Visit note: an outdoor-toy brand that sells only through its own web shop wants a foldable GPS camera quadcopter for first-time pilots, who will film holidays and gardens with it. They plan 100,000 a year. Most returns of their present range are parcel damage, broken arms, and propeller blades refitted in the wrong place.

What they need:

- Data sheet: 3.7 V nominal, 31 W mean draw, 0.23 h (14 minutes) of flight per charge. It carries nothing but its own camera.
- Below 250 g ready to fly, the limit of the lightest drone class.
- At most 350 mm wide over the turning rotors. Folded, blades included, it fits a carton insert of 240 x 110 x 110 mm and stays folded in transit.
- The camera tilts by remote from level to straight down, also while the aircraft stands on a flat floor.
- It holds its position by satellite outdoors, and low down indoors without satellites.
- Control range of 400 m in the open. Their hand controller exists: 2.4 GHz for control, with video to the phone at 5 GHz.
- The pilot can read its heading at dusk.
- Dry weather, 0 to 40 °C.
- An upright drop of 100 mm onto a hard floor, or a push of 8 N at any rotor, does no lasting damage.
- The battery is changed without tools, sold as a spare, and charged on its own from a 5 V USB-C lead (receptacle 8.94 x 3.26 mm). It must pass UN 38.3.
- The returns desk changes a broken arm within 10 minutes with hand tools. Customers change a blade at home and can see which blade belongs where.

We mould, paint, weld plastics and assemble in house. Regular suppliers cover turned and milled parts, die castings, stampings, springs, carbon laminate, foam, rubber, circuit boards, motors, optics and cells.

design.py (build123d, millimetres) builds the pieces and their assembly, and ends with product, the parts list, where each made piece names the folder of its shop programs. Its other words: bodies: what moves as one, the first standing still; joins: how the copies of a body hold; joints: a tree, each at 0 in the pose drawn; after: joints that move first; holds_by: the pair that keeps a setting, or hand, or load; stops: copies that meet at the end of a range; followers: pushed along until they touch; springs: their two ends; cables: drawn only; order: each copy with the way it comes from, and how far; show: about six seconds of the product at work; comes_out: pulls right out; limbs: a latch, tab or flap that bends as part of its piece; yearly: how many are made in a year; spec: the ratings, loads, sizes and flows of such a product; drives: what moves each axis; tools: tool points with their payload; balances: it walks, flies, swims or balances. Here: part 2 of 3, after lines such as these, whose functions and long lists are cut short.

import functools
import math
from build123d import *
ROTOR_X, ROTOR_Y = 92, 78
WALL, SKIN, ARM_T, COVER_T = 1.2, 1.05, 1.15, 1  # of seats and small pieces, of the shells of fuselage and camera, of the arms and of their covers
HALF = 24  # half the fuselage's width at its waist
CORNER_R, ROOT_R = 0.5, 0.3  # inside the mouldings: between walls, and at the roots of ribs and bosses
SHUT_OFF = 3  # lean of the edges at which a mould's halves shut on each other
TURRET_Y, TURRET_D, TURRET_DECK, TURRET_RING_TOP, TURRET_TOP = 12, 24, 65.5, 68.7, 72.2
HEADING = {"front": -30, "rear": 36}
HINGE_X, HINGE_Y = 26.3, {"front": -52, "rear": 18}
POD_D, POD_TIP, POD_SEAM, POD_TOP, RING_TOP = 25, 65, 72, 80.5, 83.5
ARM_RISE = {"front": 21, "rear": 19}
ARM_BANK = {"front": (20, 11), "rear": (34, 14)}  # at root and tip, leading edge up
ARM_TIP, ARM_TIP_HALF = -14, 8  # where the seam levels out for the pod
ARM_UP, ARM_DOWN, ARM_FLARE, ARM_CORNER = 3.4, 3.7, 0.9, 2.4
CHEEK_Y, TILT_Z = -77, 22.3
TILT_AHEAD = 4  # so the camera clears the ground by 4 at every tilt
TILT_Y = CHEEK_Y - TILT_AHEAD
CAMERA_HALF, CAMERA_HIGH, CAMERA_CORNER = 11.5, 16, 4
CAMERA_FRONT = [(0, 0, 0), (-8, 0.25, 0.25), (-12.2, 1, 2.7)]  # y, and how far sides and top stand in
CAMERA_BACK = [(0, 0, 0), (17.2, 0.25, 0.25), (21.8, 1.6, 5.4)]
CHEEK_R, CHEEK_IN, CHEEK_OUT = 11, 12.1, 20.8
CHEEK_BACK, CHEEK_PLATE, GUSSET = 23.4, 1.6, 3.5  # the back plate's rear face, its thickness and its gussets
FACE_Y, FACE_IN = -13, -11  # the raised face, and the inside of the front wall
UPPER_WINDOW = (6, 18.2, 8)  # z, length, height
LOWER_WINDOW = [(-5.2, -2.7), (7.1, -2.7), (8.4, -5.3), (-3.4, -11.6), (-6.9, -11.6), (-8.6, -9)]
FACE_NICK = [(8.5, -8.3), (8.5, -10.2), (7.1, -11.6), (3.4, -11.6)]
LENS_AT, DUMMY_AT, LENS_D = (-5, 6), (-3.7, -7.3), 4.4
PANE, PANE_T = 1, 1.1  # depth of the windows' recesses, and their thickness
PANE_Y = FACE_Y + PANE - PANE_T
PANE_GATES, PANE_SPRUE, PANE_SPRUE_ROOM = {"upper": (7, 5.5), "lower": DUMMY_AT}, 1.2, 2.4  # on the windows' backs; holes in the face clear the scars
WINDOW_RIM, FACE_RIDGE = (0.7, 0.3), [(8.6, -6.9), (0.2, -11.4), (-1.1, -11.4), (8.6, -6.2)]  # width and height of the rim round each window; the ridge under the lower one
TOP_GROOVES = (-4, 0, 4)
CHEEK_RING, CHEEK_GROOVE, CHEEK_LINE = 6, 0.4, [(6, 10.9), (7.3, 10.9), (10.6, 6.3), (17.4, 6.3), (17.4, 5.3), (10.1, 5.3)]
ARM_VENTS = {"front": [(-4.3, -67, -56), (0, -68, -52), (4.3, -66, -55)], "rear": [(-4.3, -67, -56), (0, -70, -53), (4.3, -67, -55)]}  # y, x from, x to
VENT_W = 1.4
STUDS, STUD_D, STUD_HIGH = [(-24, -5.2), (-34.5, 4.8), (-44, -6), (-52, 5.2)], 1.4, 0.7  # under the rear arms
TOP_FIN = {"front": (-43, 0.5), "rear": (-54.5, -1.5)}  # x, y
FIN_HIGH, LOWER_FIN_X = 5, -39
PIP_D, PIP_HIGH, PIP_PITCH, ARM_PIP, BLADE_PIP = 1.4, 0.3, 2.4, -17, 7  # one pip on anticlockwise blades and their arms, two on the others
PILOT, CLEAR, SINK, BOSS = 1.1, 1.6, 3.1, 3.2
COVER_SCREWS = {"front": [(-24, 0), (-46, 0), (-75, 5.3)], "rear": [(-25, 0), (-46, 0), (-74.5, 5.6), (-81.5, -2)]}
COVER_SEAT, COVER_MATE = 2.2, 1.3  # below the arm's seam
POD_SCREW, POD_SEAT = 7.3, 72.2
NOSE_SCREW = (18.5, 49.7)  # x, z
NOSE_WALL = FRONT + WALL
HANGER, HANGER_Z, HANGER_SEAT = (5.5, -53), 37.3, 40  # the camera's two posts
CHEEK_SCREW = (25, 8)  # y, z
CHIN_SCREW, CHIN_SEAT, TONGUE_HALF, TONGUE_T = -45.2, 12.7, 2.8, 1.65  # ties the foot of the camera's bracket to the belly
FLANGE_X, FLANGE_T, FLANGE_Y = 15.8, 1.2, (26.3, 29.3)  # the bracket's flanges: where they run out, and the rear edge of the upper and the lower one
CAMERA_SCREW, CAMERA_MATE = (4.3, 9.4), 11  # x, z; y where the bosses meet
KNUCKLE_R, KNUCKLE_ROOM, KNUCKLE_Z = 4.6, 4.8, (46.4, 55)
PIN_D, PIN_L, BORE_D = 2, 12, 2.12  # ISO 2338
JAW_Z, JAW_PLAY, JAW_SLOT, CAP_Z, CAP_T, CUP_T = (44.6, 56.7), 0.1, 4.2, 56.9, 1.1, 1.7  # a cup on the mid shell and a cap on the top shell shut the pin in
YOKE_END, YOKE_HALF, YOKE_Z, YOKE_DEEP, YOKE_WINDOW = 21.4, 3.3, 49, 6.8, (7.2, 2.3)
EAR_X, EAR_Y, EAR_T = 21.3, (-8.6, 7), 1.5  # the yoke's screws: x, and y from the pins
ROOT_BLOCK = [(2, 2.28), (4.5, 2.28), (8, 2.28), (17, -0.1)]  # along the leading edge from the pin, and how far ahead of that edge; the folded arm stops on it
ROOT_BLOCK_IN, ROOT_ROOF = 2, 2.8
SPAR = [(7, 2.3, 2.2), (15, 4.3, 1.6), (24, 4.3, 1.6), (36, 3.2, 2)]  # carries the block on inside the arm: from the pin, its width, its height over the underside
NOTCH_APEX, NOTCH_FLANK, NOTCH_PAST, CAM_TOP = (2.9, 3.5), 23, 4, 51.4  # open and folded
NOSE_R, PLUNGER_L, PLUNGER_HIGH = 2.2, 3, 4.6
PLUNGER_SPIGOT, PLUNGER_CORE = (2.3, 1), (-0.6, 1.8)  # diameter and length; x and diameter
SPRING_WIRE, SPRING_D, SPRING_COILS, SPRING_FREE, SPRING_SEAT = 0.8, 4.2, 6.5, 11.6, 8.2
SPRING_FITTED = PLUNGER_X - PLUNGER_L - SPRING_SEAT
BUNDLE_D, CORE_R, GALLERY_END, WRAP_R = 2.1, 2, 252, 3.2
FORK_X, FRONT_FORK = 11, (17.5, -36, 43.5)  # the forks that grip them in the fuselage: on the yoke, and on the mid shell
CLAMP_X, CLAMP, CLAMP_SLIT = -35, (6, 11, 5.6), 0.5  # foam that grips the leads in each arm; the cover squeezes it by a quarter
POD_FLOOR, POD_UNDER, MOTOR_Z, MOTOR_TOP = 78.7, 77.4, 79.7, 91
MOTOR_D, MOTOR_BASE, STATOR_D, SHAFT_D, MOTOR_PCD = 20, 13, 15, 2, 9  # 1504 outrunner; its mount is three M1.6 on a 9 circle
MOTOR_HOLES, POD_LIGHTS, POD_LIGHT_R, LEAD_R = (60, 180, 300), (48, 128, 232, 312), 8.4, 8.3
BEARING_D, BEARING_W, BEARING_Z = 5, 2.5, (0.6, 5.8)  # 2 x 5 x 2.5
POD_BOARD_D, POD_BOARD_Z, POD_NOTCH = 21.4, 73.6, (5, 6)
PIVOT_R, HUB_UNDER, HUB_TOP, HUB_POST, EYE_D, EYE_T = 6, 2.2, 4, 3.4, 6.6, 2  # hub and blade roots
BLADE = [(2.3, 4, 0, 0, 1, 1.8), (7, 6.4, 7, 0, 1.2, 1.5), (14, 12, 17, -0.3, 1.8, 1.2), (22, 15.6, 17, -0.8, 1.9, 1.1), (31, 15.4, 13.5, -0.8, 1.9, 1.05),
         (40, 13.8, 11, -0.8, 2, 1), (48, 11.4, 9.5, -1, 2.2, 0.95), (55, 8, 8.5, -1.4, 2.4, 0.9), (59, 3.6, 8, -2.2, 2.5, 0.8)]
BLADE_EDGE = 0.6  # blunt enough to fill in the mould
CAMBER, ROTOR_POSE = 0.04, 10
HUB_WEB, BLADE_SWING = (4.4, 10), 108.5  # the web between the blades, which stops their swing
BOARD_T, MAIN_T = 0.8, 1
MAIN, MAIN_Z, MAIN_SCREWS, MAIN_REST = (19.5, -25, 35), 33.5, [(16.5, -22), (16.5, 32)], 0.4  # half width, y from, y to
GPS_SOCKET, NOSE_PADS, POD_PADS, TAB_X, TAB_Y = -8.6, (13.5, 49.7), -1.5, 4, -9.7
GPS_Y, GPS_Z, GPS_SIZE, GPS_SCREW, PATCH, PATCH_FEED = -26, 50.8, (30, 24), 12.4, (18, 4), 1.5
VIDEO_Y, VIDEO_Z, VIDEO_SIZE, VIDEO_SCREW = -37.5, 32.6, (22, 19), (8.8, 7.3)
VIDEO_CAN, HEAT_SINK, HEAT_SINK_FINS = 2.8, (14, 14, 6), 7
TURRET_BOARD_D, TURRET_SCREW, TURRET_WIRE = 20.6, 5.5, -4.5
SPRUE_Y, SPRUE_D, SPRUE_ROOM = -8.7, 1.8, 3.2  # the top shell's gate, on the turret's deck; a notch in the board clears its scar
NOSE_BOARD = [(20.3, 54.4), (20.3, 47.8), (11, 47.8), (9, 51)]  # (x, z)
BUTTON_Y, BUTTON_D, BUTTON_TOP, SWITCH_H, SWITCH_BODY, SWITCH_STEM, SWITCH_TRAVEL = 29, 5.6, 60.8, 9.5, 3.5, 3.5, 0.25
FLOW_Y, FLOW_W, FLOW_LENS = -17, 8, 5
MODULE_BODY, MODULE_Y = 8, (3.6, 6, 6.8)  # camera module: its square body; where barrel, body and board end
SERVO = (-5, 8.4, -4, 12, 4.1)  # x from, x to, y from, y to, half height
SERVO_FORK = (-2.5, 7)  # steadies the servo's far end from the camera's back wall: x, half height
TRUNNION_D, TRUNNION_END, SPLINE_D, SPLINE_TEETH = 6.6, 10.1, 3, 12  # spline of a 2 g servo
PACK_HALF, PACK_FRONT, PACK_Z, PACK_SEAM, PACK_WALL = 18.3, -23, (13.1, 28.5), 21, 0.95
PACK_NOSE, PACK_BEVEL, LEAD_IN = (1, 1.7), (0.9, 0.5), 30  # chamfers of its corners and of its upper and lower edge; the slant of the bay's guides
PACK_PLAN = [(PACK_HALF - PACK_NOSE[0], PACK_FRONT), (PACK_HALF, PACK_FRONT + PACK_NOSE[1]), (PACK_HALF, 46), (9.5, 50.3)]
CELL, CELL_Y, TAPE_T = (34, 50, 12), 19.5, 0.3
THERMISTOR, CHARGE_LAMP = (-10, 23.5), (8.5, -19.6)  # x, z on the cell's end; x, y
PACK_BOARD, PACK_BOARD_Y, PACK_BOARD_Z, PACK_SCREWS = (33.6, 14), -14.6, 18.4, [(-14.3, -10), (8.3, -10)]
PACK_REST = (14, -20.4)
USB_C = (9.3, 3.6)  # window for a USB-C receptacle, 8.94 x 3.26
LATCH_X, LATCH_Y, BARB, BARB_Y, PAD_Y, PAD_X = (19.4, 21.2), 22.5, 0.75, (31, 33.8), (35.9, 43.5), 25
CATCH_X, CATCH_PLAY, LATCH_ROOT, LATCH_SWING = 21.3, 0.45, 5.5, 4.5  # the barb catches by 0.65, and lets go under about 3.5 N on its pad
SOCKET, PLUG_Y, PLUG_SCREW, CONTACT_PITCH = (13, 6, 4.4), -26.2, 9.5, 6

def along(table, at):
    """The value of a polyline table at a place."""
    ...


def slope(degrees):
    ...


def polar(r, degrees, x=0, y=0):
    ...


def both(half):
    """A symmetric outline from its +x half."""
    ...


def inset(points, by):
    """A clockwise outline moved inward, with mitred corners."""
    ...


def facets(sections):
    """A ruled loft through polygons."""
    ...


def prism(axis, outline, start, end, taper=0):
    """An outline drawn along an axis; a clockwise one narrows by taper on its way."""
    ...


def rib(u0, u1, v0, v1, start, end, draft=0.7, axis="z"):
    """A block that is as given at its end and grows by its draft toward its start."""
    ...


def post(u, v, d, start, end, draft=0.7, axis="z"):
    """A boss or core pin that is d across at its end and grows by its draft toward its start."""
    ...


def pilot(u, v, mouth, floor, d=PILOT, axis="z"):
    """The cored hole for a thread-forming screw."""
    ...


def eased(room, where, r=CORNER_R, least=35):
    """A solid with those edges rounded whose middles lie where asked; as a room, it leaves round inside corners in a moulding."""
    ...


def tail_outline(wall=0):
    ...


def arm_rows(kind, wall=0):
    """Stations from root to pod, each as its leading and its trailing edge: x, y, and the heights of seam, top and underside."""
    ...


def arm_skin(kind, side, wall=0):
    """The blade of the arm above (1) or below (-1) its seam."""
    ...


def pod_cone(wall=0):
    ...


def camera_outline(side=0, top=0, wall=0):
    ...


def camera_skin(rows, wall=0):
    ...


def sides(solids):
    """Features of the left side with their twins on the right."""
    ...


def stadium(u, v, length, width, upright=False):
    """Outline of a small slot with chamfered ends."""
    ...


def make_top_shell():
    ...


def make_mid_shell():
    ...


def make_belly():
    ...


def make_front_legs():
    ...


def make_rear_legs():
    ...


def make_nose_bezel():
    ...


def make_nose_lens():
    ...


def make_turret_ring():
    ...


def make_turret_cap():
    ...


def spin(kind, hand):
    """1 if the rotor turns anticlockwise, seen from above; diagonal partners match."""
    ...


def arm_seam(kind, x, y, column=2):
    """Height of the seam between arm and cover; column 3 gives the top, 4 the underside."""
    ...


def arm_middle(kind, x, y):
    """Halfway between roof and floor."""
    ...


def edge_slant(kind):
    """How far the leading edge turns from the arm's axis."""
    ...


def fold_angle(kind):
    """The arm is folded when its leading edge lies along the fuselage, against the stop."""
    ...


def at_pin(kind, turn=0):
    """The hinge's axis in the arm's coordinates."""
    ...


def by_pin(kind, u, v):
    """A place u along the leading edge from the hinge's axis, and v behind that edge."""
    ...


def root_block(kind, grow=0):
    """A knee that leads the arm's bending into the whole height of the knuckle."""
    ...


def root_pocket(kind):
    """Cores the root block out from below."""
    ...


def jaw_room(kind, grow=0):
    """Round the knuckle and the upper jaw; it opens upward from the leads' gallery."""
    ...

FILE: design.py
def gallery(kind, grow=0):
    """The leads' way round the knuckle's core, open at the top, with a ramp down into the arm."""
    far, top = 2 * KNUCKLE_R, KNUCKLE_Z[1] + 2
    plan = [(0, 0), polar(far, GALLERY_END), (-far, -1), (-far, far), (far, far), (far, CORE_R), (0, CORE_R)]
    ramp = prism("y", [(0.2, CAM_TOP + 0.1), (far, CAM_TOP + 0.1), (far, CAM_TOP - far / 2)], CORE_R + 0.02 - grow, far)
    room = prism("z", inset(plan, -grow), CAM_TOP - grow, top, (CAM_TOP - top) * slope(SHUT_OFF + 1 if grow else 0.6)).fuse(ramp.translate((0, 0, -grow)))
    return (room - post(0, 0, 2 * CORE_R - 2 * grow, CAM_TOP - 1, top)).moved(at_pin(kind))


def notch(kind, apex, turn):
    """A V for the plunger's nose."""
    reach = 2 * KNUCKLE_R
    outline = [(apex, 0), polar(reach, 90 - NOTCH_FLANK, apex), polar(reach, NOTCH_FLANK - 90, apex)]
    return prism("z", outline, CAM_TOP + 0.05, KNUCKLE_Z[0] - 1, -0.06).moved(at_pin(kind, 180 - HEADING[kind] + turn))


def knuckle(kind):
    (low, high), (x, y) = KNUCKLE_Z, by_pin(kind, 0, 0)
    notches = [notch(kind, apex, turn) for apex, turn in zip(NOTCH_APEX, (-NOTCH_PAST, fold_angle(kind) + NOTCH_PAST))]
    return post(x, y, 2 * KNUCKLE_R - 0.1, high, low, 0.6).cut(gallery(kind), *notches)


def pips(kind, hand):
    """Tell which blades go on this arm."""
    places = [(ARM_PIP - PIP_PITCH * k, 0) for k in range(1 + (spin(kind, hand) < 0))]
    return [pip(x, y, arm_seam(kind, x, y, 3)) for x, y in places]


def pip(x, y, z):
    return post(x, y, PIP_D, z - 0.5, z + PIP_HIGH + 0.1, 10)


def fin(kind, x, y, way, chord, high):
    """A lug that stands on the arm, or hangs under it."""
    z = arm_seam(kind, x, y) + way * (ARM_UP if way > 0 else ARM_DOWN)
    rise, bank = slope(ARM_RISE[kind]), slope(sum(ARM_BANK[kind]) / 2)
    levels = [(-1.1, 1, 2, chord / 2), (high * 0.65, 0.3, 1.5, chord * 0.34), (high, 0, 0.8, chord * 0.16)]  # height, share of the arm's slant, half sizes
    return facets([[(u, v, z + way * up + slant * ((u - x) * rise - (v - y) * bank)) for u, v in stadium(x, y, 2 * b, 2 * a, True)] for up, slant, a, b in levels])


def arm_rib(kind, way, stations):
    """A rib along the arm. Each station is its share of the length and its corners: inward from the leading (1) or trailing (-1) edge, or from the other if negative; then a height over seam (2), top (3) or underside (4)."""
    root, tip = (row[::way] for row in arm_rows(kind)[1:3])
    sections = []
    for k, (share, corners) in enumerate(stations):
        edge, other = ([p + (q - p) * share for p, q in zip(a, b)] for a, b in zip(root, tip))
        lean, section = 0.03 * ((k == len(stations) - 1) - (k == 0)), []
        for by, column, up in corners:
            x, y, *heights = (p + (q - p) * (by / abs(other[1] - edge[1]) % 1) for p, q in zip(edge, other))
            z = heights[column - 2] + up
            section.append((x + lean * (z - heights[0]), y, z))
        sections.append(section)
    return facets(sections)


def arm_ribs(kind):
    """A spar from the root block along the leading edge and a tongue along the trailing one, which locate the cover; a thicker roof at the root."""
    tongue = lambda width, lift: [(1.9, 4, 2.7), (width, 4, lift), (width + 0.1, 3, -0.8), (1.7, 3, -0.9), (0.95, 2, 1.2)]
    roof = lambda depth, width: [(1.05, 3, -depth), (width - 4, 3, -depth), (width, 3, -0.85), (1.7, 3, -0.85)]
    lane = rib(-6, 6, ROOT_BLOCK_IN + 0.1, WRAP_R + BUNDLE_D, 40, 62, 0.6).moved(at_pin(kind))
    start = arm_rows(kind)[1][0][0]
    spar = [((by_pin(kind, u, 0)[0] - start) / (ARM_TIP - start), tongue(width, lift)) for u, width, lift in SPAR]
    return [arm_rib(kind, 1, [*spar, (0.8, tongue(2.7, 2.7))]),
            arm_rib(kind, -1, [(0.15, tongue(2.7, 2.7)), (0.8, tongue(2.7, 2.7))]),
            arm_rib(kind, 1, [(-0.05, roof(ROOT_ROOF, 10)), (0.2, roof(ROOT_ROOF, 12)), (0.5, roof(1.2, 12))]) - lane]


def arm(kind, hand):
    hinge, (low, high), r = by_pin(kind, 0, 0), KNUCKLE_Z, POD_D / 2
    screws = [(x, y, arm_seam(kind, x, y) - COVER_MATE) for x, y in COVER_SCREWS[kind]]
    bosses = [post(x, y, BOSS, z + 8, z, 1) for x, y, z in screws]
    with BuildPart() as part:
        add(arm_skin(kind, 1))
        add([fin(kind, *TOP_FIN[kind], 1, 7.5, FIN_HIGH), *pips(kind, hand)])
        add(post(0, 0, POD_D - 0.2, POD_SEAM, POD_TOP))
        # hollow, with bosses for the cover
        add(arm_skin(kind, 1, ARM_T).cut(*bosses), mode=Mode.SUBTRACT)
        add([boss & rib(x - 3, x + 3, y - 3, y + 3, z - 1, z + COVER_MATE + 1, 0) for boss, (x, y, z) in zip(bosses, screws)])
        add(arm_ribs(kind))
        add([pilot(x, y, z - 1, z + 3.6) for x, y, z in screws], mode=Mode.SUBTRACT)
        # root block and knuckle, with room for the yoke's jaws
        add([post(*hinge, 2 * KNUCKLE_ROOM, CAM_TOP, 42, 0), jaw_room(kind)], mode=Mode.SUBTRACT)
        add(root_block(kind).cut(jaw_room(kind) & rib(-100, 0, -20, 0, high, 64, 0), post(*hinge, 2 * KNUCKLE_R - 1, 64, 42, 0)))
        add(knuckle(kind))
        add([post(*hinge, BORE_D, high + 1, low - 0.1, 0.55), post(*hinge, BORE_D, high + 0.1, high - 0.4, 20), root_pocket(kind)], mode=Mode.SUBTRACT)
        # pod: seat of the light ring above the floor, room for its board below
        add([post(0, 0, 2 * (r - WALL - 0.1), POD_TOP + 1, POD_FLOOR, 1), post(0, 0, 2 * (r - COVER_T - 0.2), POD_SEAM - 0.5, POD_UNDER, 1)], mode=Mode.SUBTRACT)
        rests = [(POD_SCREW, 0, BOSS), (0, POD_LIGHT_R, 1.6), (0, -POD_LIGHT_R, 1.6)]
        add([post(x, y, d, POD_UNDER + 0.1, POD_BOARD_Z + BOARD_T, 1) for x, y, d in rests])
        add(pilot(POD_SCREW, 0, POD_BOARD_Z, POD_UNDER + 0.4), mode=Mode.SUBTRACT)
        with BuildSketch(Plane.XY.offset(POD_UNDER - 0.01)):  # holes for shaft, motor screws, light and leads
            Circle(2)
            with Locations(*[polar(MOTOR_PCD / 2, a) for a in MOTOR_HOLES]):
                Circle(0.9)
            with Locations(*[polar(POD_LIGHT_R, a) for a in POD_LIGHTS]):
                Circle(1.8)
            with Locations((-LEAD_R, 0)):
                SlotOverall(4.4, 2.2, rotation=90)
        extrude(amount=2, mode=Mode.SUBTRACT)
        if hand < 0:
            mirror(about=Plane.XZ, mode=Mode.REPLACE)
    return part.part


def cover_notch(kind):
    """Room for the arm's root block and knuckle."""
    end, side, lean = ROOT_BLOCK[-1][0] + 0.15, ROOT_BLOCK_IN + 0.15, slope(SHUT_OFF)
    sections = []
    for u in (ROOT_BLOCK[0][0], end):
        low = arm_seam(kind, *by_pin(kind, u, side), 4) - 0.5
        sections.append([(u + up * lean * (u == end), v, low + up) for v, up in ((-3, 0), (-3 - 10 * lean, 10), (side + 10 * lean, 10), (side, 0))])
    low = arm_seam(kind, *by_pin(kind, *polar(KNUCKLE_ROOM, 125)), 4) - 0.5
    return [facets(sections).moved(at_pin(kind, edge_slant(kind))), post(*by_pin(kind, 0, 0), 2 * KNUCKLE_ROOM + 0.05, 62, low, SHUT_OFF)]


def arm_cover(kind, hand):
    screws = [(x, y, arm_seam(kind, x, y)) for x, y in COVER_SCREWS[kind]]
    bosses = [post(x, y, SINK + 2, z - 8, z - COVER_MATE + 0.4, 1) for x, y, z in screws]
    pod_boss = post(POD_SCREW, 0, SINK + 2, 62, POD_BOARD_Z, 1)
    with BuildPart() as cover:
        add(arm_skin(kind, -1))
        add(pod_cone())
        if kind == "front":
            add(fin(kind, LOWER_FIN_X, -3, -1, 7, 4.5))
        else:
            add([post(x, y, STUD_D, arm_seam(kind, x, y, 4) + 0.8, arm_seam(kind, x, y, 4) - STUD_HIGH, 20) for x, y in STUDS])
        # hollow, with wells for the screws
        add(arm_skin(kind, -1, COVER_T).cut(*bosses), mode=Mode.SUBTRACT)
        add(pod_cone(COVER_T + 0.05) - pod_boss, mode=Mode.SUBTRACT)
        add(pod_boss & rib(0, 12, -5, 5, POD_SEAM - 0.5, POD_BOARD_Z + 1, 0))
        for x, y, z in screws:
            add([post(x, y, SINK, z - 9, z - COVER_SEAT, 1), post(x, y, CLEAR, z - 4, z + 1, 0), post(x, y, BOSS + 0.2, z + 2, z - COVER_MATE, 1)], mode=Mode.SUBTRACT)
        add([post(POD_SCREW, 0, SINK, 63, POD_SEAT, 1), post(POD_SCREW, 0, CLEAR, 70, 75, 0)], mode=Mode.SUBTRACT)
        for y, start, end in ARM_VENTS[kind]:
            add(prism("z", stadium((start + end) / 2, y, end - start, VENT_W), arm_seam(kind, end, y), arm_seam(kind, start, y) - 6, 0.1) - post(*COVER_SCREWS[kind][2], SINK + 2.4, 30, 70, 0), mode=Mode.SUBTRACT)
        add(cover_notch(kind), mode=Mode.SUBTRACT)
        if hand < 0:
            mirror(about=Plane.XZ, mode=Mode.REPLACE)
    return cover.part


def make_front_left_arm():
    return arm("front", 1)


def make_front_right_arm():
    return arm("front", -1)


def make_rear_left_arm():
    return arm("rear", 1)


def make_rear_right_arm():
    return arm("rear", -1)


def make_front_left_cover():
    return arm_cover("front", 1)


def make_front_right_cover():
    return arm_cover("front", -1)


def make_rear_left_cover():
    return arm_cover("rear", 1)


def make_rear_right_cover():
    return arm_cover("rear", -1)


def yoke_mouth(grow=0):
    """Between the jaws, and the pocket of plunger and spring."""
    (low, high), half = KNUCKLE_Z, PLUNGER_HIGH / 2 + grow
    mouth = rib(-KNUCKLE_ROOM, KNUCKLE_ROOM, low - JAW_PLAY + 0.04 - grow, high + JAW_PLAY - 0.04 + grow, HINGE_X + 16, YOKE_END, 0.5, "x")
    pocket = rib(-NOSE_R - grow, NOSE_R + grow, YOKE_Z - half, YOKE_Z + half, YOKE_END + 1, SPRING_SEAT - grow, 0.5, "x")
    return [eased(mouth, lambda p: p.X < YOKE_END + 0.1 and abs(p.Y) < 1), eased(pocket, lambda p: SPRING_SEAT + 1 < p.X < YOKE_END)]


def make_hinge_yoke():
    """Carries a left and a right arm; its y is measured from their pins."""
    (low, high), (front, rear), (wide, narrow) = JAW_Z, EAR_Y, YOKE_WINDOW
    under, top, jaw, lane = YOKE_Z - YOKE_DEEP / 2, YOKE_Z + YOKE_DEEP / 2, 2 * KNUCKLE_R - 0.1, WRAP_R - BUNDLE_D + 0.2
    ears = [(17, -3), (17, 3), (18.2, rear + 0.5), (19.6, rear + 1.5), (EAR_X + 1.3, rear + 1.5), (EAR_X + 1.3, rear - 1.3), (YOKE_END - 0.1, rear - 2),
            (YOKE_END - 0.1, front + 3), (EAR_X + 1.3, front + 1.5), (EAR_X + 1.3, front - 1.5), (19.6, front - 1.5), (18.2, front - 0.5)]
    with BuildPart() as yoke:
        add([rib(-YOKE_END, YOKE_END, -YOKE_HALF, YOKE_HALF, YOKE_Z, z) for z in (under, top)])
        # lower jaw; upright and upper jaw, which leave the leads a lane
        add(sides([rib(17, HINGE_X - 1, 0.1 - YOKE_HALF, YOKE_HALF - 0.1, under + 1.4, low), post(HINGE_X, 0, jaw, under + 1.4, low)]))
        add(sides([facets([[(x, y, z) for x, y in ((reach, in_by - YOKE_HALF), (reach, lane - in_by), (YOKE_END + 0.1, lane - in_by), (YOKE_END + 0.1, in_by - YOKE_HALF))] for z, reach, in_by in ((top - 0.1, 14.5, 0.05), (high, 18.5, 0.1))])]))
        add(sides([prism("z", [(YOKE_END, 0.1 - YOKE_HALF), (YOKE_END, lane - 0.1), (HALF, YOKE_HALF), (HALF, -YOKE_HALF)], high - 2.3, high), post(HINGE_X, 0, jaw, high - 2.3, high)]))
        # ears on a keel, and the leads' fork
        add(sides([prism("z", ears, YOKE_Z, YOKE_Z + EAR_T), facets([[(x, y, z) for x, y in ((18.3 + lean, y0), (18.3 + lean, y1), (19.55 - lean, y1), (19.55 - lean, y0))] for z, lean, y0, y1 in ((YOKE_Z + 0.1, 0, front - 0.4, rear + 0.4), (under + 0.1, 0.05, -5, 4.5))])]))
        add(sides([rib(FORK_X + way * BUNDLE_D / 2 + way * 0.1, FORK_X + way * (BUNDLE_D / 2 + 1), -1.8, 1.8, top - 0.1, top + 2.8, 2) for way in (1, -1)]))
        add([rib(-wide, wide, -narrow, narrow, z, YOKE_Z) for z in (under - 1, top + 1)], mode=Mode.SUBTRACT)
        add(sides(yoke_mouth()), mode=Mode.SUBTRACT)
        add(sides([post(HINGE_X, 0, PIN_D + 0.05, low - 1, high + 1, 0), post(HINGE_X, 0, PIN_D + 0.05, high + 0.1, high - 0.3, 40), *(post(EAR_X, y, CLEAR, YOKE_Z - 0.1, top, 0) for y in EAR_Y)]), mode=Mode.SUBTRACT)
    return yoke.part


def make_detent_plunger():
    """Drawn from the middle of its nose."""
    with BuildPart() as plunger:
        with BuildSketch():
            Circle(NOSE_R)
            Rectangle(PLUNGER_L, 2 * NOSE_R, align=(Align.MAX, Align.CENTER))
        extrude(amount=PLUNGER_HIGH / 2, both=True)
        chamfer(plunger.edges().filter_by(Plane.XY), 0.25)
        (wide, long), (x, hole) = PLUNGER_SPIGOT, PLUNGER_CORE
        add(post(0, 0, wide, -PLUNGER_L, -PLUNGER_L - long, 3, "x"))  # centres the spring; the gate's scar lies on its tip, inside the coils
        add(post(x, 0, hole, -PLUNGER_HIGH / 2 - 0.1, PLUNGER_HIGH / 2 - WALL, 1), mode=Mode.SUBTRACT)
    return plunger.part


def make_detent_spring():
    """A coil spring, at its fitted length."""
    with BuildPart() as spring:
        with BuildSketch():
            Circle(SPRING_D / 2)
            Circle(SPRING_D / 2 - SPRING_WIRE, mode=Mode.SUBTRACT)
        extrude(amount=SPRING_FITTED)
    return spring.part


def make_light_ring():
    r, seat, floor, rim, top = POD_D / 2, POD_D / 2 - WALL - 0.2, MOTOR_Z - POD_FLOOR, POD_TOP - POD_FLOOR, RING_TOP - POD_FLOOR
    with BuildPart() as ring:
        with BuildSketch(Plane.XZ):
            Polygon((2, 0), (seat - 0.3, 0), (seat, 0.3), (seat, rim), (r, rim), (r - 0.08, top - 0.3), (r - 0.35, top), (r - 1.9, top), (r - 1.95, rim + 1.1), (seat - 1.1, rim + 1.1), (seat - 1.15, floor), (2, floor), align=None)
        revolve(axis=Axis.Z)
        with BuildSketch():
            with Locations(*[polar(MOTOR_PCD / 2, a) for a in MOTOR_HOLES]):
                Circle(0.9)
            with Locations((-LEAD_R, 0)):
                SlotOverall(4.4, 2.2, rotation=90)
            with Locations(*[polar(POD_LIGHT_R - 0.7, a) for a in (0, 88, 272)]):  # windows between the lights
                Circle(2)
        extrude(amount=floor, mode=Mode.SUBTRACT)
    return ring.part


# ---------------------------------------------------------------- rotors

def make_hub():
    with BuildPart() as hub:
        with BuildSketch(Plane.XY.offset(HUB_UNDER)):
            SlotCenterToCenter(2 * PIVOT_R, 5.6)
            SlotOverall(HUB_WEB[1] + 1, HUB_WEB[0] + 1, rotation=90)
        extrude(amount=HUB_TOP - HUB_UNDER)
        chamfer(hub.edges().group_by(Axis.Z)[-1], 0.4)
        with BuildSketch():
            SlotOverall(HUB_WEB[1], HUB_WEB[0], rotation=90)
            with GridLocations(2 * PIVOT_R, 0, 2, 1):
                Circle(HUB_POST / 2)
        extrude(amount=HUB_UNDER)
        with BuildSketch():
            Circle(SHAFT_D / 2 + 0.04)
            with GridLocations(2 * PIVOT_R, 0, 2, 1):
                Circle(0.9)
            with GridLocations(0, 6, 1, 2):
                Circle(1)
        extrude(amount=HUB_TOP, mode=Mode.SUBTRACT)
    return hub.part


def blade_point(row, u, lift):
    """A point of a blade's section: u runs from -0.5 at the trailing to 0.5 at the leading edge, lift is measured from the camber line."""
    x, chord, pitch, ahead, z, _ = row
    return x, ahead + u * chord, z + u * chord * slope(pitch) + CAMBER * chord * (pitch > 0) * (1 - 4 * u * u) + lift


def blade(hand):
    sections = []
    for row in BLADE:
        edge, spots = max(BLADE_EDGE, row[5] - 0.6), (-0.5, -0.2, 0.15, 0.5)
        faces = [Edge.make_spline([blade_point(row, u, side * t / 2) for u, t in zip(spots, (edge, (edge + 2 * row[5]) / 3, row[5], edge))], parameters=[0, 0.3, 0.65, 1]) for side in (1, -1)]
        sections.append(Wire([faces[0], Edge.make_line(faces[0] @ 1, faces[1] @ 1), faces[1], Edge.make_line(faces[1] @ 0, faces[0] @ 0)]))
    with BuildPart() as part:
        with BuildSketch():
            Circle(EYE_D / 2)
        extrude(amount=EYE_T)
        add(Solid.make_loft(sections))
        for k in range(1 + (hand < 0)):
            x = BLADE_PIP + PIP_PITCH * k
            row = [x, *(along([(station[0], station[n]) for station in BLADE], x) for n in range(1, 6))]
            add(pip(*blade_point(row, 0, row[5] / 2)))
        with BuildSketch():
            Circle(HUB_POST / 2 + 0.1)
        extrude(amount=EYE_T, mode=Mode.SUBTRACT)
        if hand < 0:
            mirror(about=Plane.XZ, mode=Mode.REPLACE)
    return part.part


def make_anticlockwise_blade():
    return blade(1)


def make_clockwise_blade():
    return blade(-1)


# ---------------------------------------------------------------- camera

def pane_outline(upper, play=0):
    """A window of the face, as a wire at the floor of its recess."""
    z, length, high = UPPER_WINDOW
    if not upper:
        return Wire.make_polygon([(x, FACE_Y + PANE, v) for x, v in inset(LOWER_WINDOW, play)])
    a, r, y = (length - high) / 2, high / 2 - play, FACE_Y + PANE
    return Wire([Edge.make_line((-a, y, z + r), (a, y, z + r)), Edge.make_three_point_arc((a, y, z + r), (a + r, y, z), (a, y, z - r)),
                 Edge.make_line((a, y, z - r), (-a, y, z - r)), Edge.make_three_point_arc((-a, y, z - r), (-a - r, y, z), (-a, y, z + r))])


def camera_half(rows):
    """What both halves have: skin, grooves, the servo's cradle and half of each trunnion's bore."""
    way, end = math.copysign(1, rows[-1][0]), rows[-1][0]
    x, _ = CAMERA_SCREW
    with BuildPart() as half:
        add(camera_skin(rows))
        ribs = [rib(u - 0.48, u + 0.48, -high, high, end, 0, 0.6, "y") for u, high in ((x, 20), SERVO_FORK)[:1 + (way > 0)]]
        if way > 0:
            ribs.append(rib(SERVO[0] - 1.2, SERVO[0] - 0.2, -3, 3, end, 6, 0.5, "y"))
        cradle = rib(SERVO[0] - 0.1, SERVO[1] + 0.1, -SERVO[4] - 0.05, SERVO[4] + 0.05, -way, SERVO[2] - 0.05 if way < 0 else SERVO[3] + 0.05, 0.5, "y")
        room = eased(camera_skin(rows, SKIN), lambda p: abs(p.Y) > 1.1, least=10).cut(*(r - cradle for r in ribs))
        add(eased(room, lambda p: p.Y * way > 0.1 and (abs(p.Z) > SERVO[4] + 1 or abs(p.Y - end) < 2), ROOT_R), mode=Mode.SUBTRACT)
        add([rib(u - 0.5, u + 0.5, CAMERA_HIGH - 0.4, CAMERA_HIGH + 1, end, way * 2, 0.7, "y") for u in TOP_GROOVES], mode=Mode.SUBTRACT)
        add(sides([post(0, 0, TRUNNION_D + 0.2, CAMERA_HALF - 1.6, CAMERA_HALF + 1, 0, "x")]), mode=Mode.SUBTRACT)
    return half.part


def make_camera_front():
    x, z = CAMERA_SCREW
    _, side, top = CAMERA_FRONT[-1]
    with BuildPart() as front:
        add(camera_half(CAMERA_FRONT))
        add(prism("y", camera_outline(side + 0.15, top + 0.15), CAMERA_FRONT[-1][0] + 0.1, FACE_Y, 0.35))
        wide, high = WINDOW_RIM
        for upper in (True, False):
            extrude(Face(pane_outline(upper, -wide)), amount=PANE + high, dir=(0, -1, 0))
            extrude(Face(pane_outline(upper)), amount=2, dir=(0, -1, 0), mode=Mode.SUBTRACT)
        add(prism("y", FACE_RIDGE, FACE_Y + 0.1, FACE_Y - high))
        add(prism("y", FACE_NICK, FACE_Y + 0.7, FACE_Y - 1), mode=Mode.SUBTRACT)
        add(post(*LENS_AT, 9.2, FACE_IN - 0.3, FACE_IN + 2.5, 1, "y"))  # seat of the lens barrel
        u, v = LENS_AT  # two lands grip the module's square body and keep the horizon level
        lands = [rib(u + way * (MODULE_BODY / 2 + 0.04), u + way * (MODULE_BODY / 2 + thick), v - 3, v + 3, FACE_IN - 0.3, FACE_IN + MODULE_Y[1] - 0.3, 0.5, "y") for way, thick in ((1, 1.1), (-1, 2))]
        add([land & camera_skin(CAMERA_FRONT, WALL / 2) for land in lands])
        add([post(*LENS_AT, 7.2, FACE_IN + 3, FACE_IN, 0, "y"), post(*LENS_AT, LENS_D + 0.2, FACE_IN + 1, FACE_Y - 1, 0, "y")], mode=Mode.SUBTRACT)
        add([post(*at, PANE_SPRUE_ROOM, FACE_IN + 0.1, FACE_Y, 0, "y") for at in PANE_GATES.values()], mode=Mode.SUBTRACT)
        add([post(x, v, BOSS + 0.2, FACE_IN - 0.3, CAMERA_MATE, 0.5, "y") for v in (-z, z)])
        add([post(x, v, PILOT, CAMERA_MATE + 1, CAMERA_MATE - 4.5, 0, "y") for v in (-z, z)], mode=Mode.SUBTRACT)
    return front.part

def make_camera_back():
    x, z = CAMERA_SCREW
    end = CAMERA_BACK[-1][0]
    with BuildPart() as back:
        add(camera_half(CAMERA_BACK))
        for v in (-z, z):
            add(post(x, v, SINK + 2.2, end, CAMERA_MATE - 1, 1, "y") & camera_skin(CAMERA_BACK, WALL / 2))
            add([post(x, v, BOSS + 0.4, -1, CAMERA_MATE, 1, "y"), post(x, v, CLEAR, CAMERA_MATE - 1, end, 0, "y"), post(x, v, SINK, end + 1, CAMERA_MATE + WALL, 1, "y")], mode=Mode.SUBTRACT)
    return back.part


def make_upper_window():
    with BuildPart() as pane:
        extrude(Face(pane_outline(True, 0.08)), amount=PANE_T, dir=(0, -1, 0))
        add(post(*LENS_AT, LENS_D + 1.8, PANE_Y + 0.1, PANE_Y - 0.25, 20, "y"))
        add(post(*LENS_AT, LENS_D + 0.2, FACE_IN, FACE_Y - 1, 0, "y"), mode=Mode.SUBTRACT)
    return pane.part


def make_lower_window():
    with BuildPart() as pane:
        extrude(Face(pane_outline(False, 0.08)), amount=PANE_T, dir=(0, -1, 0))
        add(post(*DUMMY_AT, LENS_D + 0.4, PANE_Y + 0.1, PANE_Y - 0.25, 20, "y"))
        add(post(*DUMMY_AT, LENS_D - 1.4, PANE_Y - 1, PANE_Y - 0.02, 20, "y"), mode=Mode.SUBTRACT)
    return pane.part


def cheek_skin(wall=0):
    sections = []
    for x, r, back in ((CHEEK_IN - bool(wall), CHEEK_R, CHEEK_BACK), (16 - wall * 0.4, CHEEK_R - 0.08, CHEEK_BACK - 0.08), (CHEEK_OUT - 0.6 - wall * 0.9, CHEEK_R - 0.2, 17.6 + wall * 0.4), (CHEEK_OUT - wall * 1.2, CHEEK_R - 0.8, 17 + wall * 0.4)):
        r, back = r - wall, back - wall * CHEEK_PLATE / SKIN
        corners = [(x, 0, r), (x, back, r), (x, back, -r), (x, 0, -r)]
        sections.append(Wire([*(Edge.make_line(p, q) for p, q in zip(corners, corners[1:])), Edge.make_three_point_arc(corners[-1], (x, -r, 0), corners[0])]))
    return Solid.make_loft(sections, ruled=True)


def spline_outline(play=0):
    return [polar(SPLINE_D / 2 + play - 0.25 * (k % 2), -180 * k / SPLINE_TEETH) for k in range(2 * SPLINE_TEETH)]


def lead_way():
    return rib(CHEEK_BACK - 2, CHEEK_BACK + 1, -1.8, 1.8, -1, 15.8, SHUT_OFF, "x")


def chin_hole(grow=0):
    return post(0, CHIN_SCREW - CHEEK_Y, CLEAR + grow, CHIN_SEAT - TILT_Z + 0.05, CHIN_SEAT - TILT_Z - TONGUE_T - 0.05, 0)


def cheek(hand):
    """Drawn as the left one. The left cheek takes the servo's spline and the screws' heads, the right one the leads and the threads."""
    (y, z), r, top = CHEEK_SCREW, CHEEK_R, HANGER_Z - TILT_Z
    hx, hy = HANGER[0], HANGER[1] - CHEEK_Y
    inner = CHEEK_OUT - SKIN * 1.2
    with BuildPart() as part:
        add(cheek_skin())
        add(cheek_skin(SKIN), mode=Mode.SUBTRACT)
        plate = [[(x, v, w) for v, w in ((CHEEK_BACK - CHEEK_PLATE + lean, -r - lean), (CHEEK_BACK - CHEEK_PLATE + lean, r + lean), (CHEEK_BACK + lean, r + lean), (CHEEK_BACK + lean, -r - lean))] for x, lean in ((0, 0.2), (CHEEK_IN, 0))]
        add(facets(plate))  # half of the back plate, with its lugs and hanger post
        for way, rear in zip((1, -1), FLANGE_Y):  # flanges that box the plate in
            root = CHEEK_BACK - 0.8
            stations = ((0, 0.2, root, rear + 0.1), (CHEEK_IN, 0, root, rear - 0.1), (FLANGE_X, -0.12, root, FLANGE_Y[0] - 0.8), (CHEEK_OUT - 1.6, -0.24, 17.9, 18.9))
            add(facets([[(x, v, way * w) for v, w in ((front, r - FLANGE_T - lean / 2), (front, r + lean), (edge, r + lean), (edge, r - FLANGE_T - lean / 2))] for x, lean, front, edge in stations]))
            gusset = ((CHEEK_IN - GUSSET, 0.06, CHEEK_BACK - CHEEK_PLATE + 0.15), (CHEEK_IN + 0.1, 0.01, CHEEK_BACK - CHEEK_PLATE - GUSSET))  # ties the cup's rim to the plate
            add(facets([[(x, v, way * w) for v, w in ((front, r - SKIN + lean), (front, r - lean), (root + 0.2, r - lean), (root + 0.2, r - SKIN + lean))] for x, lean, front in gusset]))
        end, seat = CHIN_SCREW - CHEEK_Y + 1.9, CHIN_SEAT - TILT_Z  # half of the tongue under the chin, with half of the screw's hole
        add(prism("z", [(0, y + 2), (0, end), (TONGUE_HALF - 0.8, end - 0.05), (TONGUE_HALF, end - 0.9), (TONGUE_HALF, y + 2.1)], seat, seat - TONGUE_T))
        add([lead_way(), chin_hole()], mode=Mode.SUBTRACT)
        for v in (-z, z):
            add(rib(CHEEK_BACK - 0.5, y + 1.7, v - 2, v + 2, 0, 1.4 if hand > 0 else 5, 0.7, "x"))
            add(post(y, v, CLEAR if hand > 0 else PILOT, -1, 1.5 if hand > 0 else 4.3, 0, "x"), mode=Mode.SUBTRACT)
        add(prism("z", [(0, hy - 1.8), (0, hy + 1.9), (hx + 0.9, hy + 1.8), (hx + 1.9, hy + 0.8), (hx + 1.9, hy - 0.8), (hx + 0.9, hy - 1.75)], z + 1.9, r + 0.5))
        add(post(hx, hy, 3.5, r, top, 0.7))
        add(post(hx, hy, PILOT, top + 1, top - 4.2, 0), mode=Mode.SUBTRACT)
        # trunnion, splined or hollow
        axis = Location((0, -TILT_AHEAD, 0))
        add([axis * post(0, 0, TRUNNION_D, CAMERA_HALF + 0.3, TRUNNION_END, 0, "x"), axis * post(0, 0, TRUNNION_D + 1.2, inner + 0.1, CAMERA_HALF + 0.15, 0.7, "x")])
        if hand > 0:
            bore = [prism("x", spline_outline(0.03), TRUNNION_END - 1, TRUNNION_END + 3), post(0, 0, SPLINE_D - 0.8, TRUNNION_END, inner, 0.5, "x")]
        else:
            bore = [post(0, 0, TRUNNION_D - 2.3, TRUNNION_END - 1, inner, 0.5, "x"), rib(0, 6, -1.5, 1.5, TRUNNION_END - 1, inner, 0.5, "x")]
        add([axis * solid for solid in bore], mode=Mode.SUBTRACT)
        with BuildSketch(Plane.YZ.offset(CHEEK_OUT - CHEEK_GROOVE)):  # grooves in its outer face
            Circle(CHEEK_RING + 0.5)
            Circle(CHEEK_RING - 0.5, mode=Mode.SUBTRACT)
            with PolarLocations(CHEEK_RING, 4):
                Rectangle(2, 1.4, mode=Mode.SUBTRACT)
            with Locations((12.3, 0)):
                SlotOverall(6.6, 1)
            Polygon(*CHEEK_LINE[::-1], align=None)
            Polygon(*[(u, -v) for u, v in CHEEK_LINE], align=None)
        extrude(amount=1, mode=Mode.SUBTRACT)
        if hand < 0:
            mirror(about=Plane.YZ, mode=Mode.REPLACE)
    return part.part


def make_left_cheek():
    return cheek(1)


def make_right_cheek():
    return cheek(-1)


# ---------------------------------------------------------------- battery

def pack_skin(end, wall=0):
    """The case from its seam to its floor or roof."""
    way = math.copysign(1, end - PACK_SEAM)
    plan = inset(both(PACK_PLAN[::-1]), wall)
    case = prism("z", plan, PACK_SEAM - way * bool(wall), end - way * wall, 0.1)
    if not wall:
        case = eased(case, lambda p: abs(p.Z - end) < 0.1 and abs(p.X) > PACK_HALF - 0.2, CORNER_R + PACK_WALL)
        long, deep = PACK_BEVEL
        case -= prism("x", [(PACK_FRONT - long, end - way * 2 * deep), (PACK_FRONT + 2 * long, end + way * deep), (PACK_FRONT - long, end + way * deep)], -30, 30)
    return case & tail_outline(wall) if way < 0 else case


def pack_room(end):
    return eased(pack_skin(end, PACK_WALL), lambda p: abs(p.Z - PACK_SEAM) > 1.1, least=20)


def usb_window():
    return rib(PACK_BOARD_Y - USB_C[0] / 2, PACK_BOARD_Y + USB_C[0] / 2, PACK_SEAM - USB_C[1] / 2, PACK_SEAM + USB_C[1] / 2, PACK_HALF - 1.4, PACK_HALF + 1, 0, "x")


def socket_window():
    return rib(-SOCKET[0] / 2 - 0.2, SOCKET[0] / 2 + 0.2, PACK_BOARD_Z + MAIN_T - 0.2, PACK_BOARD_Z + MAIN_T + SOCKET[2] + 0.2, PACK_FRONT - 1, PACK_FRONT + 1.4, 0, "y")


def make_battery_tray():
    (inner, outer), (near, far), low, floor = LATCH_X, PAD_Y, PACK_Z[0] + 0.3, PACK_Z[0] + PACK_WALL
    grip = [(PAD_X - 0.35 * (k % 2), far - 0.5 - (far - near - 1) * k / 8) for k in range(9)]
    latch = [(PACK_HALF - PACK_WALL, LATCH_Y - LATCH_ROOT), (PACK_HALF - PACK_WALL, LATCH_Y), (inner, LATCH_Y), (inner, BARB_Y[1]), (inner + 0.4, near + 1.7), (PAD_X - 2.3, near + 2.4), (PAD_X - 1.9, far), (PAD_X - 0.5, far), *grip, (PAD_X - 0.5, near),
             (outer, near), (outer, BARB_Y[1]), (outer + BARB, BARB_Y[1]), (outer + BARB, BARB_Y[1] - 0.6), (outer, BARB_Y[0]), (outer, LATCH_Y + 0.5), (inner - 0.2, LATCH_Y - LATCH_ROOT)]
    with BuildPart() as tray:
        add(pack_skin(PACK_Z[0]))
        add(sides([prism("z", latch, PACK_SEAM, low, 0.07)]))
        add(pack_room(PACK_Z[0]), mode=Mode.SUBTRACT)
        add([post(x, y, BOSS + 0.2, floor - 0.1, PACK_BOARD_Z) for x, y in PACK_SCREWS])
        add(sides([post(*PACK_REST, 1.8, floor - 0.1, PACK_BOARD_Z)]))
        add([post(x, y, PILOT, PACK_SEAM, floor - 0.1, 0) for x, y in PACK_SCREWS], mode=Mode.SUBTRACT)
        add([usb_window(), socket_window()], mode=Mode.SUBTRACT)
    return tray.part


def make_battery_lid():
    roof = PACK_Z[1] - PACK_WALL
    edge, front, tail = PACK_HALF - PACK_WALL - 0.1, PACK_FRONT + PACK_WALL + 0.1, PACK_PLAN[-1][1] - PACK_WALL - 0.6
    with BuildPart() as lid:
        add(pack_skin(PACK_Z[1]))
        add(pack_room(PACK_Z[1]), mode=Mode.SUBTRACT)
        # tongues that locate it in the tray
        for x0, x1, y0, y1, dx, dy in ((12, 13, front, front + 1.2, 0, -0.5), (5, 6, tail - 1.2, tail, 0, 0.9), (edge - 1.2, edge, -8.2, -7.2, 0.5, 0)):
            add(sides([rib(x0, x1, y0, y1, roof + 0.1, PACK_SEAM - 1, 0.5), rib(x0 + dx + 0.05, x1 + dx - 0.05, y0 + dy + 0.05, y1 + dy - 0.05, roof + 0.1, PACK_SEAM, 0.5)]))
        add(rib(-0.5, 0.5, TAB_Y - 2.5, CELL_Y - CELL[1] / 2 - 0.5, roof + 0.1, PACK_BOARD_Z + MAIN_T + 0.15))  # parts the cell's two tabs, and keeps the cell off the board
        add([usb_window(), socket_window(), post(*CHARGE_LAMP, 1.5, roof - 0.1, PACK_Z[1] + 0.1, 0)], mode=Mode.SUBTRACT)
    return lid.part


# ---------------------------------------------------------------- bare boards

def main_holes():
    return [(way * x, y) for x, y in MAIN_SCREWS for way in (1, -1)]


def make_main_board():
    half, start, end = MAIN
    with BuildPart() as board:
        with BuildSketch():
            with Locations((0, (start + end) / 2)):
                RectangleRounded(2 * half, end - start, 2)
            with Locations(*main_holes()):
                Circle(CLEAR / 2, mode=Mode.SUBTRACT)
        extrude(amount=MAIN_T)
    return board.part


def make_satellite_board():
    with BuildPart() as board:
        with BuildSketch():
            RectangleRounded(*GPS_SIZE, 2)
            with GridLocations(2 * GPS_SCREW, 0, 2, 1):
                Circle(CLEAR / 2, mode=Mode.SUBTRACT)
        extrude(amount=BOARD_T)
    return board.part


def make_pod_board():
    width, r = POD_NOTCH
    with BuildPart() as board:
        with BuildSketch():
            Circle(POD_BOARD_D / 2)
            with Locations((-r - 5, 0)):
                SlotOverall(10, width, mode=Mode.SUBTRACT)
            with Locations((POD_SCREW, 0)):
                Circle(CLEAR / 2, mode=Mode.SUBTRACT)
        extrude(amount=BOARD_T)
    return board.part


def make_turret_board():
    with BuildPart() as board:
        with BuildSketch():
            Circle(TURRET_BOARD_D / 2)
            with Locations((0, SPRUE_Y - SPRUE_ROOM / 2)):
                SlotCenterToCenter(SPRUE_ROOM, SPRUE_ROOM, rotation=90, mode=Mode.SUBTRACT)
            with GridLocations(2 * TURRET_SCREW, 0, 2, 1):
                Circle(CLEAR / 2, mode=Mode.SUBTRACT)
        extrude(amount=BOARD_T)
    return board.part


def make_nose_board():
    """Its y is the height over its screws."""
    with BuildPart() as board:
        with BuildSketch():
            Polygon(*[(x, z - NOSE_SCREW[1]) for x, z in both(NOSE_BOARD)[::-1]], align=None)
            with GridLocations(2 * NOSE_SCREW[0], 0, 2, 1):
                Circle(CLEAR / 2, mode=Mode.SUBTRACT)
        extrude(amount=BOARD_T)
    return board.part


def make_battery_board():
    with BuildPart() as board:
        with BuildSketch():
            RectangleRounded(*PACK_BOARD, 1)
            with Locations(*[(x, y - PACK_BOARD_Y) for x, y in PACK_SCREWS]):
                Circle(CLEAR / 2, mode=Mode.SUBTRACT)
        extrude(amount=MAIN_T)
    return board.part


# ---------------------------------------------------------------- bought parts

def screw(d, length, head, high, point):
    with BuildPart() as part:
        with BuildSketch(Plane.XZ):
            tip = (0.15, 0.8 * d) if point else (0.38 * d, 0.12 * d)
            Polygon((0, -length), (tip[0], -length), (d / 2, tip[1] - length), (d / 2, 0), (head / 2, 0), (head / 2, 0.55 * high), (0.34 * head, high), (0, high), align=None)
        revolve(axis=Axis.Z)
        with BuildSketch(Plane.XY.offset(0.45 * high)):
            Rectangle(0.55 * head, 0.14 * head)
            Rectangle(0.14 * head, 0.55 * head)
        extrude(amount=high, mode=Mode.SUBTRACT)
    return part.part


def make_tapping_screw(length, d=1.4):
    return screw(d, length, round(1.9 * d, 1), 0.83 * d, True)


def make_machine_screw(length):
    return screw(1.6, length, 3.2, 1.3, False)


def make_hinge_pin():
    with BuildPart() as pin:
        with BuildSketch():
            Circle(PIN_D / 2)
        extrude(amount=PIN_L)
        chamfer(pin.edges().filter_by(GeomType.CIRCLE), 0.2)
    return pin.part


def make_motor_base():
    with BuildPart() as base:
        with BuildSketch():
            Circle(MOTOR_BASE / 2)
            with PolarLocations(MOTOR_BASE / 2, 3):
                Circle(2.6, mode=Mode.SUBTRACT)
            with Locations(*[polar(MOTOR_PCD / 2, a) for a in MOTOR_HOLES]):
                Circle(0.8, mode=Mode.SUBTRACT)
        extrude(amount=2.3)
        with BuildSketch():
            Circle(BEARING_D / 2 + 0.7)
        extrude(amount=BEARING_Z[1] + BEARING_W)
        add([post(0, 0, BEARING_D, -1, BEARING_Z[0] + BEARING_W, 0), post(0, 0, BEARING_D, BEARING_Z[1], 10, 0), post(0, 0, BEARING_D - 0.8, 0, 10, 0)], mode=Mode.SUBTRACT)
    return base.part


def make_motor_stator():
    with BuildPart() as stator:
        with BuildSketch(Plane.XY.offset(3.8)):
            Circle(STATOR_D / 2)
            Circle(STATOR_D / 2 - 0.6, mode=Mode.SUBTRACT)
            with PolarLocations(STATOR_D / 2, 9, 20):
                Rectangle(2, 1, mode=Mode.SUBTRACT)
            with PolarLocations(5.4, 9):
                Rectangle(3.6, 1.2)
            Circle(BEARING_D / 2 + 1.5)
            Circle(BEARING_D / 2 + 0.7, mode=Mode.SUBTRACT)
        extrude(amount=4)
        with Locations((0, 0, 5.8)):
            with PolarLocations(5.5, 9):
                Box(2.5, 2.8, 5.8)  # coils
    return stator.part


def make_motor_bearing():
    with BuildPart() as bearing:
        with BuildSketch():
            Circle(BEARING_D / 2)
            Circle(SHAFT_D / 2 + 0.02, mode=Mode.SUBTRACT)
        extrude(amount=BEARING_W)
    return bearing.part


def make_motor_bell():
    r, top = MOTOR_D / 2, MOTOR_TOP - MOTOR_Z
    with BuildPart() as bell:
        with BuildSketch(Plane.XZ):
            shaft, hub = SHAFT_D / 2, BEARING_Z[1] + BEARING_W + 0.05
            Polygon((0, 0), (shaft + 0.5, 0), (shaft + 0.5, 0.55), (shaft, 0.55), (shaft, hub), (1.6, hub), (1.6, top - 2.2), (r - 0.9, top - 2.2), (r - 0.9, 2.6), (r, 2.6), (r, top - 0.5), (r - 0.5, top),
                    (shaft, top), (shaft, top + 3.4), (shaft - 0.2, top + 3.6), (0, top + 3.6), align=None)
        revolve(axis=Axis.Z)
        with Locations((0, 0, 5.8)):
            with PolarLocations(r - 1.5, 12):
                Box(1.4, 3.2, 4.4)  # magnets
        with BuildSketch(Plane.XY.offset(top - 2.2)):
            with Locations(*[polar(6.2, a) for a in (48, 90, 132, 228, 270, 312)]):
                Circle(1.6)
            with GridLocations(2 * PIVOT_R, 0, 2, 1):
                Circle(0.8)
        extrude(amount=2.2, mode=Mode.SUBTRACT)
    return bell.part


def make_servo_case():
    x0, x1, y0, y1, half = SERVO
    with BuildPart() as case:
        with Locations(((x0 + x1) / 2, (y0 + y1) / 2, 0)):
            Box(x1 - x0, y1 - y0, 2 * half)
        fillet(case.edges().filter_by(Axis.X), 0.5)
        add(post(0, 0, 7, x1, TRUNNION_END - 0.15, 0, "x"))
        add(post(0, 0, SPLINE_D + 0.1, x1 - 1, TRUNNION_END, 0, "x"), mode=Mode.SUBTRACT)
    return case.part


def make_servo_output():
    with BuildPart() as output:
        add(post(0, 0, SPLINE_D, SERVO[1] - 0.95, TRUNNION_END - 0.05, 0, "x"))
        add(prism("x", spline_outline(), TRUNNION_END - 0.05, TRUNNION_END + 2.8))
    return output.part


def make_camera_module():
    """From the shoulder of its M7 lens barrel."""
    with BuildPart() as module:
        (barrel, body, board), half = MODULE_Y, MODULE_BODY / 2
        add([post(0, 0, LENS_D, 1.9, 0, 0), post(0, 0, 7, 0, -barrel, 0), rib(-half, half, -half, half, -barrel, -body, 0), rib(-4.3, 4.3, -4.3, 4.3, -body, -board, 0)])
        add(post(0, 0, 1.6, 2, 1.5, 50), mode=Mode.SUBTRACT)
    return module.part


def make_flow_camera():
    with BuildPart() as module:
        with BuildSketch():
            Rectangle(FLOW_W, FLOW_W)
        extrude(amount=3.4)
        with BuildSketch():
            Circle(FLOW_LENS / 2)
        extrude(amount=-1)
    return module.part


def make_video_module():
    with BuildPart() as module:
        with BuildSketch():
            RectangleRounded(*VIDEO_SIZE, 1)
            with GridLocations(2 * VIDEO_SCREW[0], 2 * VIDEO_SCREW[1], 2, 2):
                Circle(CLEAR / 2, mode=Mode.SUBTRACT)
        extrude(amount=MAIN_T)
        add([rib(-6.8, 6.8, -6.8, 6.8, 1, VIDEO_CAN, 0), rib(-10.7, -7.4, -4.5, 4.5, 1, 2.8, 0), rib(7.4, 10.7, -3.5, 3.5, 1, 3.6, 0), post(3, -8.2, 2, 1, 2.2, 0)])  # the can over radio and encoder; sockets
    return module.part


def make_heat_sink():
    wide, long, high = HEAT_SINK
    with BuildPart() as sink:
        with BuildSketch(Plane.XZ):
            Rectangle(wide, 1, align=(Align.CENTER, Align.MIN))
            with GridLocations((wide - 0.6) / (HEAT_SINK_FINS - 1), 0, HEAT_SINK_FINS, 1):
                Rectangle(0.6, high, align=(Align.CENTER, Align.MIN))
        extrude(amount=long / 2, both=True)
    return sink.part


def make_antenna(sleeve, whip):
    with BuildPart() as antenna:
        add([post(0, 0, sleeve[0], 0, sleeve[1], 0, "x"), post(0, 0, whip[0], sleeve[1], sleeve[1] + whip[1], 0, "x")])
    return antenna.part


def make_patch():
    with BuildPart() as patch:
        with BuildSketch():
            RectangleRounded(PATCH[0], PATCH[0], 1.5)
        extrude(amount=PATCH[1])
        add([rib(-7, 7, -7, 7, PATCH[1], PATCH[1] + 0.05, 0), post(0, PATCH_FEED, 2, PATCH[1], PATCH[1] + 0.6, 20)])
    return patch.part


def make_block(x, y, z):
    with BuildPart() as block:
        with BuildSketch():
            Rectangle(x, y)
        extrude(amount=z)
    return block.part


def make_barometer_foam():
    with BuildPart() as cap:
        with BuildSketch():
            Rectangle(5, 5)
        extrude(amount=3)
        with BuildSketch():
            Rectangle(3, 3)
        extrude(amount=1.2, mode=Mode.SUBTRACT)
    return cap.part


def make_lead_clamp():
    with BuildPart() as clamp:
        with BuildSketch(Plane.YZ):
            RectangleRounded(*CLAMP[1:], 1.2)
            SlotOverall(CLAMP[1] - 0.8, CLAMP_SLIT, mode=Mode.SUBTRACT)
        extrude(amount=CLAMP[0] / 2, both=True)
    return clamp.part


def make_cell():
    with BuildPart() as cell:
        with BuildSketch():
            Rectangle(*CELL[:2])
        extrude(amount=CELL[2])
        fillet(cell.edges().filter_by(Axis.Y), 3)
        fillet(cell.faces().sort_by(Axis.Y)[-1].edges(), 1.2)
    return cell.part


def contact_blades(play=0):
    """Pointed, to find the socket's flared slots."""
    x, half, end = CONTACT_PITCH / 2, 0.4 + play, 4.5 + 5 * play
    stations = [(-0.1, 0.45), (0.7, 0), (end, 0)] if play else [(-0.1, 0), (end - 1, 0), (end, -0.3)]
    return sides([facets([[(x + u * (half + more), y, 2.2 + w * (1.3 + play + more)) for u, w in ((-1, -1), (-1, 1), (1, 1), (1, -1))] for y, more in stations])])


def make_battery_socket():
    """From the middle of its mouth's lower edge."""
    with BuildPart() as socket:
        add(rib(-SOCKET[0] / 2, SOCKET[0] / 2, 0, SOCKET[1], 0, SOCKET[2], 0))
        add(contact_blades(0.02), mode=Mode.SUBTRACT)
    return socket.part


def make_battery_plug():
    back = PLUG_Y - PACK_FRONT
    with BuildPart() as plug:
        add([rib(-7.5, 7.5, back - 2.5, 0, 0, 5.4, 0), rib(-PLUG_SCREW - 2, PLUG_SCREW + 2, back - 2.5, back + 2.2, 0, 1.4, 0), *contact_blades()])
        add(sides([post(PLUG_SCREW, back, CLEAR, -1, 2, 0)]), mode=Mode.SUBTRACT)
    return plug.part


def make_switch_body():
    with BuildPart() as body:
        with BuildSketch():
            Rectangle(6, 6)
        extrude(amount=SWITCH_BODY)
        add([rib(-4.5, 4.5, y - 0.35, y + 0.35, 0, 0.3, 0) for y in (-2.25, 2.25)])
        add(post(0, 0, SWITCH_STEM + 0.2, 2.7 - SWITCH_TRAVEL, 4, 0), mode=Mode.SUBTRACT)
    return body.part


def make_switch_stem():
    with BuildPart() as stem:
        with BuildSketch(Plane.XY.offset(2.7)):
            Circle(SWITCH_STEM / 2)
        extrude(amount=SWITCH_H - 2.7)
        chamfer(stem.faces().sort_by(Axis.Z)[-1].edges(), 0.15)
    return stem.part


def arm_place(kind, hand):
    return Location((hand * ROTOR_X, math.copysign(ROTOR_Y, HEADING[kind]), 0), (0, 0, HEADING[kind] if hand > 0 else 180 - HEADING[kind]))


# ---------------------------------------------------------------- the aircraft

CORNERS = [("front", 1), ("front", -1), ("rear", 1), ("rear", -1)]
UP, DOWN, FROM_BEHIND, FROM_LEFT = (0, 0, 0), (180, 0, 0), (-90, 0, 0), (0, 90, 0)  # where a screw's head looks
CAMERA, CHEEKS = Location((0, TILT_Y, TILT_Z)), Location((0, CHEEK_Y, TILT_Z))
CELL_FRONT = CELL_Y - CELL[1] / 2
MAIN_TOP, PACK_TOP = MAIN_Z + MAIN_T, PACK_BOARD_Z + MAIN_T
PHASE_D, CORE_D = 0.9, 0.5  # motor leads of 26 AWG; light and signal leads


def corner_name(kind, hand):
    return f"{kind} {'left' if hand > 0 else 'right'}"


def on_arm(kind, hand, x, y, z):
    return tuple((arm_place(kind, hand) * Location((x, hand * y, z))).position)


def rotor_place(kind, hand, z=MOTOR_TOP):
    return Location((hand * ROTOR_X, math.copysign(ROTOR_Y, HEADING[kind]), z), (0, 0, ROTOR_POSE))


def pivot_place(kind, hand, k, z):
    return rotor_place(kind, hand, z) * Location((0, 0, 0), (0, 0, 180 * k)) * Location((PIVOT_R, 0, 0))


def clamp_place(kind, hand):
    centre, ahead, beside = (Vector(on_arm(kind, hand, x, y, arm_middle(kind, x, y))) for x, y in ((CLAMP_X, 0), (CLAMP_X + 3, 0), (CLAMP_X, 3 * hand)))
    return Plane(centre, x_dir=ahead - centre, z_dir=(ahead - centre).cross(beside - centre)).location


def pair(x, y, z, way=UP):
    return [Location((hand * x, y, z), way) for hand in (1, -1)]


if __name__ == "__main__":
    short, medium, long, motor_screw, hub_screw = make_tapping_screw(4), make_tapping_screw(5), make_tapping_screw(6), make_machine_screw(4), make_machine_screw(6)
    yoke, pin, plunger, spring = make_hinge_yoke(), make_hinge_pin(), make_detent_plunger(), make_detent_spring()
    base, stator, bearing, bell = make_motor_base(), make_motor_stator(), make_motor_bearing(), make_motor_bell()
    clamp, ring, pod_board, hub, blades = make_lead_clamp(), make_light_ring(), make_pod_board(), make_hub(), {1: make_anticlockwise_blade(), -1: make_clockwise_blade()}
    assembly = Compound(children=[
        Location() * make_mid_shell(),  # Mid shell-1
        Location() * make_top_shell(),  # Top shell-1
        Location() * make_belly(),  # Belly-1
        Location() * make_front_legs(),  # Front legs-1
        Location() * make_rear_legs(),  # Rear legs-1
        Location() * make_nose_bezel(),  # Nose bezel-1
        Location() * make_nose_lens(),  # Nose lens-1
        Location((0, NOSE_WALL + BOARD_T, NOSE_SCREW[1]), (90, 0, 0)) * make_nose_board(),  # Nose board-1
        Location((0, TURRET_Y, TURRET_DECK)) * make_turret_ring(),  # Turret ring-1
        Location((0, TURRET_Y, TURRET_DECK)) * make_turret_board(),  # Turret board-1
        Location((0, TURRET_Y, TURRET_RING_TOP)) * make_turret_cap(),  # Turret cap-1
        Location((0, 0, MAIN_Z)) * make_main_board(),  # Main board-1
